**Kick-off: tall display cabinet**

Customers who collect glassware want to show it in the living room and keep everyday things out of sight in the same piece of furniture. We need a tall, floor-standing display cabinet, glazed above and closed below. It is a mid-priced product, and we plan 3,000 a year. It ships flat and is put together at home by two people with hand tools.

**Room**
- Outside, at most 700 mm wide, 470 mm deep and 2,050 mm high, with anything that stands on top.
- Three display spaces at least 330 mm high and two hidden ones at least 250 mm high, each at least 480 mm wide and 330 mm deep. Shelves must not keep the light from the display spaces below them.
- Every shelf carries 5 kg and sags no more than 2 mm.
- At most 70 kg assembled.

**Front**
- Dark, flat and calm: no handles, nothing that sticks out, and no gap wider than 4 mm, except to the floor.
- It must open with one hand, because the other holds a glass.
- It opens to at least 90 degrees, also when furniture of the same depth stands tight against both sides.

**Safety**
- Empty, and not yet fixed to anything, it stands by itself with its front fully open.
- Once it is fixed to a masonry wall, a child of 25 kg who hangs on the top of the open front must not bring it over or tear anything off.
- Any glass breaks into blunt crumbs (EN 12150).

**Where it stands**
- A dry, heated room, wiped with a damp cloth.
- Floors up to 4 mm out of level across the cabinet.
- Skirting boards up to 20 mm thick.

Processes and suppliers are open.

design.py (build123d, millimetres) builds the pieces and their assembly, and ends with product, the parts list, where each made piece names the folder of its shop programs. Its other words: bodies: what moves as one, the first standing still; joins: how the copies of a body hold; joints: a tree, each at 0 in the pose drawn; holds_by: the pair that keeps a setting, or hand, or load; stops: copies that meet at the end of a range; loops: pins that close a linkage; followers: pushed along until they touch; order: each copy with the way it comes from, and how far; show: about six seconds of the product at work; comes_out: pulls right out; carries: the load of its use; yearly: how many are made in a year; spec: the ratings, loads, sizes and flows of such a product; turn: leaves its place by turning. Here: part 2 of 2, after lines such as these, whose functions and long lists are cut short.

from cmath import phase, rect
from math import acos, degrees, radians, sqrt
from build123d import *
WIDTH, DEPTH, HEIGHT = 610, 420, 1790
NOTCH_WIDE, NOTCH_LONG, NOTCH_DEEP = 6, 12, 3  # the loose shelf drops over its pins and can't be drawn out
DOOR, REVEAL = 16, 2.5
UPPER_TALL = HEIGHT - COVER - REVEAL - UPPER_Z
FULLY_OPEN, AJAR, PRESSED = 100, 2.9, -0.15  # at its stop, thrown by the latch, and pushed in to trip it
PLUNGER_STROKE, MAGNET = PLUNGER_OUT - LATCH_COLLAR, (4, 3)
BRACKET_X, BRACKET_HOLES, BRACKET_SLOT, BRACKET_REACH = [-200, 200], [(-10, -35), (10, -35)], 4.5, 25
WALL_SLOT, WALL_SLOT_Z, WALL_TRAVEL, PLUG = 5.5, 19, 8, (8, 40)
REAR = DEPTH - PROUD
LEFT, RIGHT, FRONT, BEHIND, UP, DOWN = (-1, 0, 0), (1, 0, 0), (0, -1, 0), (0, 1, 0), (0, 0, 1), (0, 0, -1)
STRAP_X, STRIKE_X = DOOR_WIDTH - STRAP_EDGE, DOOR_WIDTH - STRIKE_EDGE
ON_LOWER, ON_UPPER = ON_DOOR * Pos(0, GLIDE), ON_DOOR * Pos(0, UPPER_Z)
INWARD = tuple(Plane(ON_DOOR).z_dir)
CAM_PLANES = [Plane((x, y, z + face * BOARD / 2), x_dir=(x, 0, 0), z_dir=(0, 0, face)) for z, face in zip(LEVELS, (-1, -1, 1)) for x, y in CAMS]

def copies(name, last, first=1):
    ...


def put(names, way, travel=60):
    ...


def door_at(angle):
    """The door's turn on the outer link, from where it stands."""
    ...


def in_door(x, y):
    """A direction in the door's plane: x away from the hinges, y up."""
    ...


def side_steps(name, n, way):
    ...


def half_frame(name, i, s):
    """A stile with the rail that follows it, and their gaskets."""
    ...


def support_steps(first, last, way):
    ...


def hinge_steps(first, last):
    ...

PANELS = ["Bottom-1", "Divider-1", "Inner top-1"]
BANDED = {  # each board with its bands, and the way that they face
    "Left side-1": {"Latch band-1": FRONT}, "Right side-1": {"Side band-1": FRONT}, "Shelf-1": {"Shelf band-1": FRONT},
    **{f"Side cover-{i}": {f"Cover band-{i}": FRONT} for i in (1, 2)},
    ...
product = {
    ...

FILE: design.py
    "order": [
        *[{"group": board, "steps": [{"put": [board]}, *[put([band], way) for band, way in bands.items()]]} for board, bands in BANDED.items()],
        {"group": "left wall", "steps": side_steps("Left side-1", 0, RIGHT) + [put(["Latch housing-1", "Latch plunger-1", "Latch magnet-1"], FRONT, 100)]},
        {"group": "right wall", "steps": side_steps("Right side-1", 1, LEFT)
         + [put(copies("Hinge plate", 5), LEFT), put(copies("Plate screw", 10), LEFT)]},
        {"put": ["@left wall"]},
        *[put([f"@{name}"], RIGHT) for name in PANELS],
        put(["@right wall"], RIGHT),
        # The cams come ready in their bores, mouth to the bolt, and are only turned here
        *[{**put([f"Cam-{i + 1}"], tuple(p.z_dir), 20), "turn": {"at": tuple(p.origin), "axis": tuple(p.z_dir), "angle": 180}}
          for i, p in enumerate(CAM_PLANES)],
        put(["@Top cover-1"], UP), put(copies("Cover screw", 22, 17), DOWN),
        put(["Back-1"], BEHIND), put(copies("Back screw", 18), BEHIND),
        put(copies("Glide socket", 4), DOWN), put(copies("Glide", 4), DOWN),
        put(copies("Wall bracket", 2), UP), put(copies("Bracket screw", 4), UP),
        put(copies("Wall plug", 2), BEHIND), put(copies("Wall screw", 2), FRONT),  # level it and anchor it before the door is hung
        put(copies("Shelf pin", 2), RIGHT), *support_steps(1, 4, RIGHT),
        put(copies("Shelf pin", 4, 3), LEFT), *support_steps(5, 8, LEFT),
        {"put": ["@Shelf-1"], "path": [[0, 0, 2 * NOTCH_DEEP], [0, -450, 0]]}, put(copies("Glass shelf", 2), FRONT, 450),
        {"group": "lower section", "steps": [{"put": ["@Lower door-1"]}, *hinge_steps(1, 2)]},
        half_frame("hinge half", 0, 1), half_frame("latch half", 2, -1),
        {"group": "upper section", "steps": [
            {"put": ["@hinge half"]}, put(["Pane-1", *copies("Mitre dowel", 4, 3), *copies("Mitre dowel", 8, 7)], in_door(1, 1)),
            put(["@latch half"], in_door(1, 1)),
            put(["Strike-1"], INWARD), put(["Fitting screw-5"], INWARD), *hinge_steps(3, 5)]},
        put(["@lower section"], FRONT, 100), put(["@upper section"], FRONT, 100),
        put(copies("Arm screw", 5), LEFT),
        put(["Strap-1"], INWARD), put(copies("Fitting screw", 4), INWARD),
    ],
    "show": [
        {"move": {"door": door_at(0)}, "seconds": 2}, {"move": {"door": door_at(0)}, "seconds": 0.7},
        {"move": {"door": door_at(PRESSED)}, "seconds": 0.3}, {"move": {"door": door_at(AJAR)}, "seconds": 0.4},
        {"move": {"door": door_at(FULLY_OPEN)}, "seconds": 2}, {"move": {"door": 0}, "seconds": 0.6},
    ],
    "carries": [{"on": [name], "newtons": 50} for name in ("Bottom-1", "Shelf-1", "Divider-1", *copies("Glass shelf", 2))],
    # It stands by itself on its glides, door open too; the wall brackets hold it when somebody pulls or hangs on it
    "spec": {"grams": 60000,
             "work": [{"drive": "door", "by": "hand", "out": "plunger", "travel": PLUNGER_STROKE}],
             "loads": [*[{"on": f"Wall bracket-{i}", "newtons": 100, "way": BEHIND, "at": [x, REAR, HEIGHT + WALL_SLOT_Z]}
                         for i, x in enumerate(BRACKET_X, 1)],
                       {"on": "Top rail-1", "newtons": 300, "way": DOWN,  # somebody hangs on the open door
                        "at": tuple((ON_UPPER * Pos(STRAP_X, UPPER_TALL, -DOOR / 2)).position)}]},
}
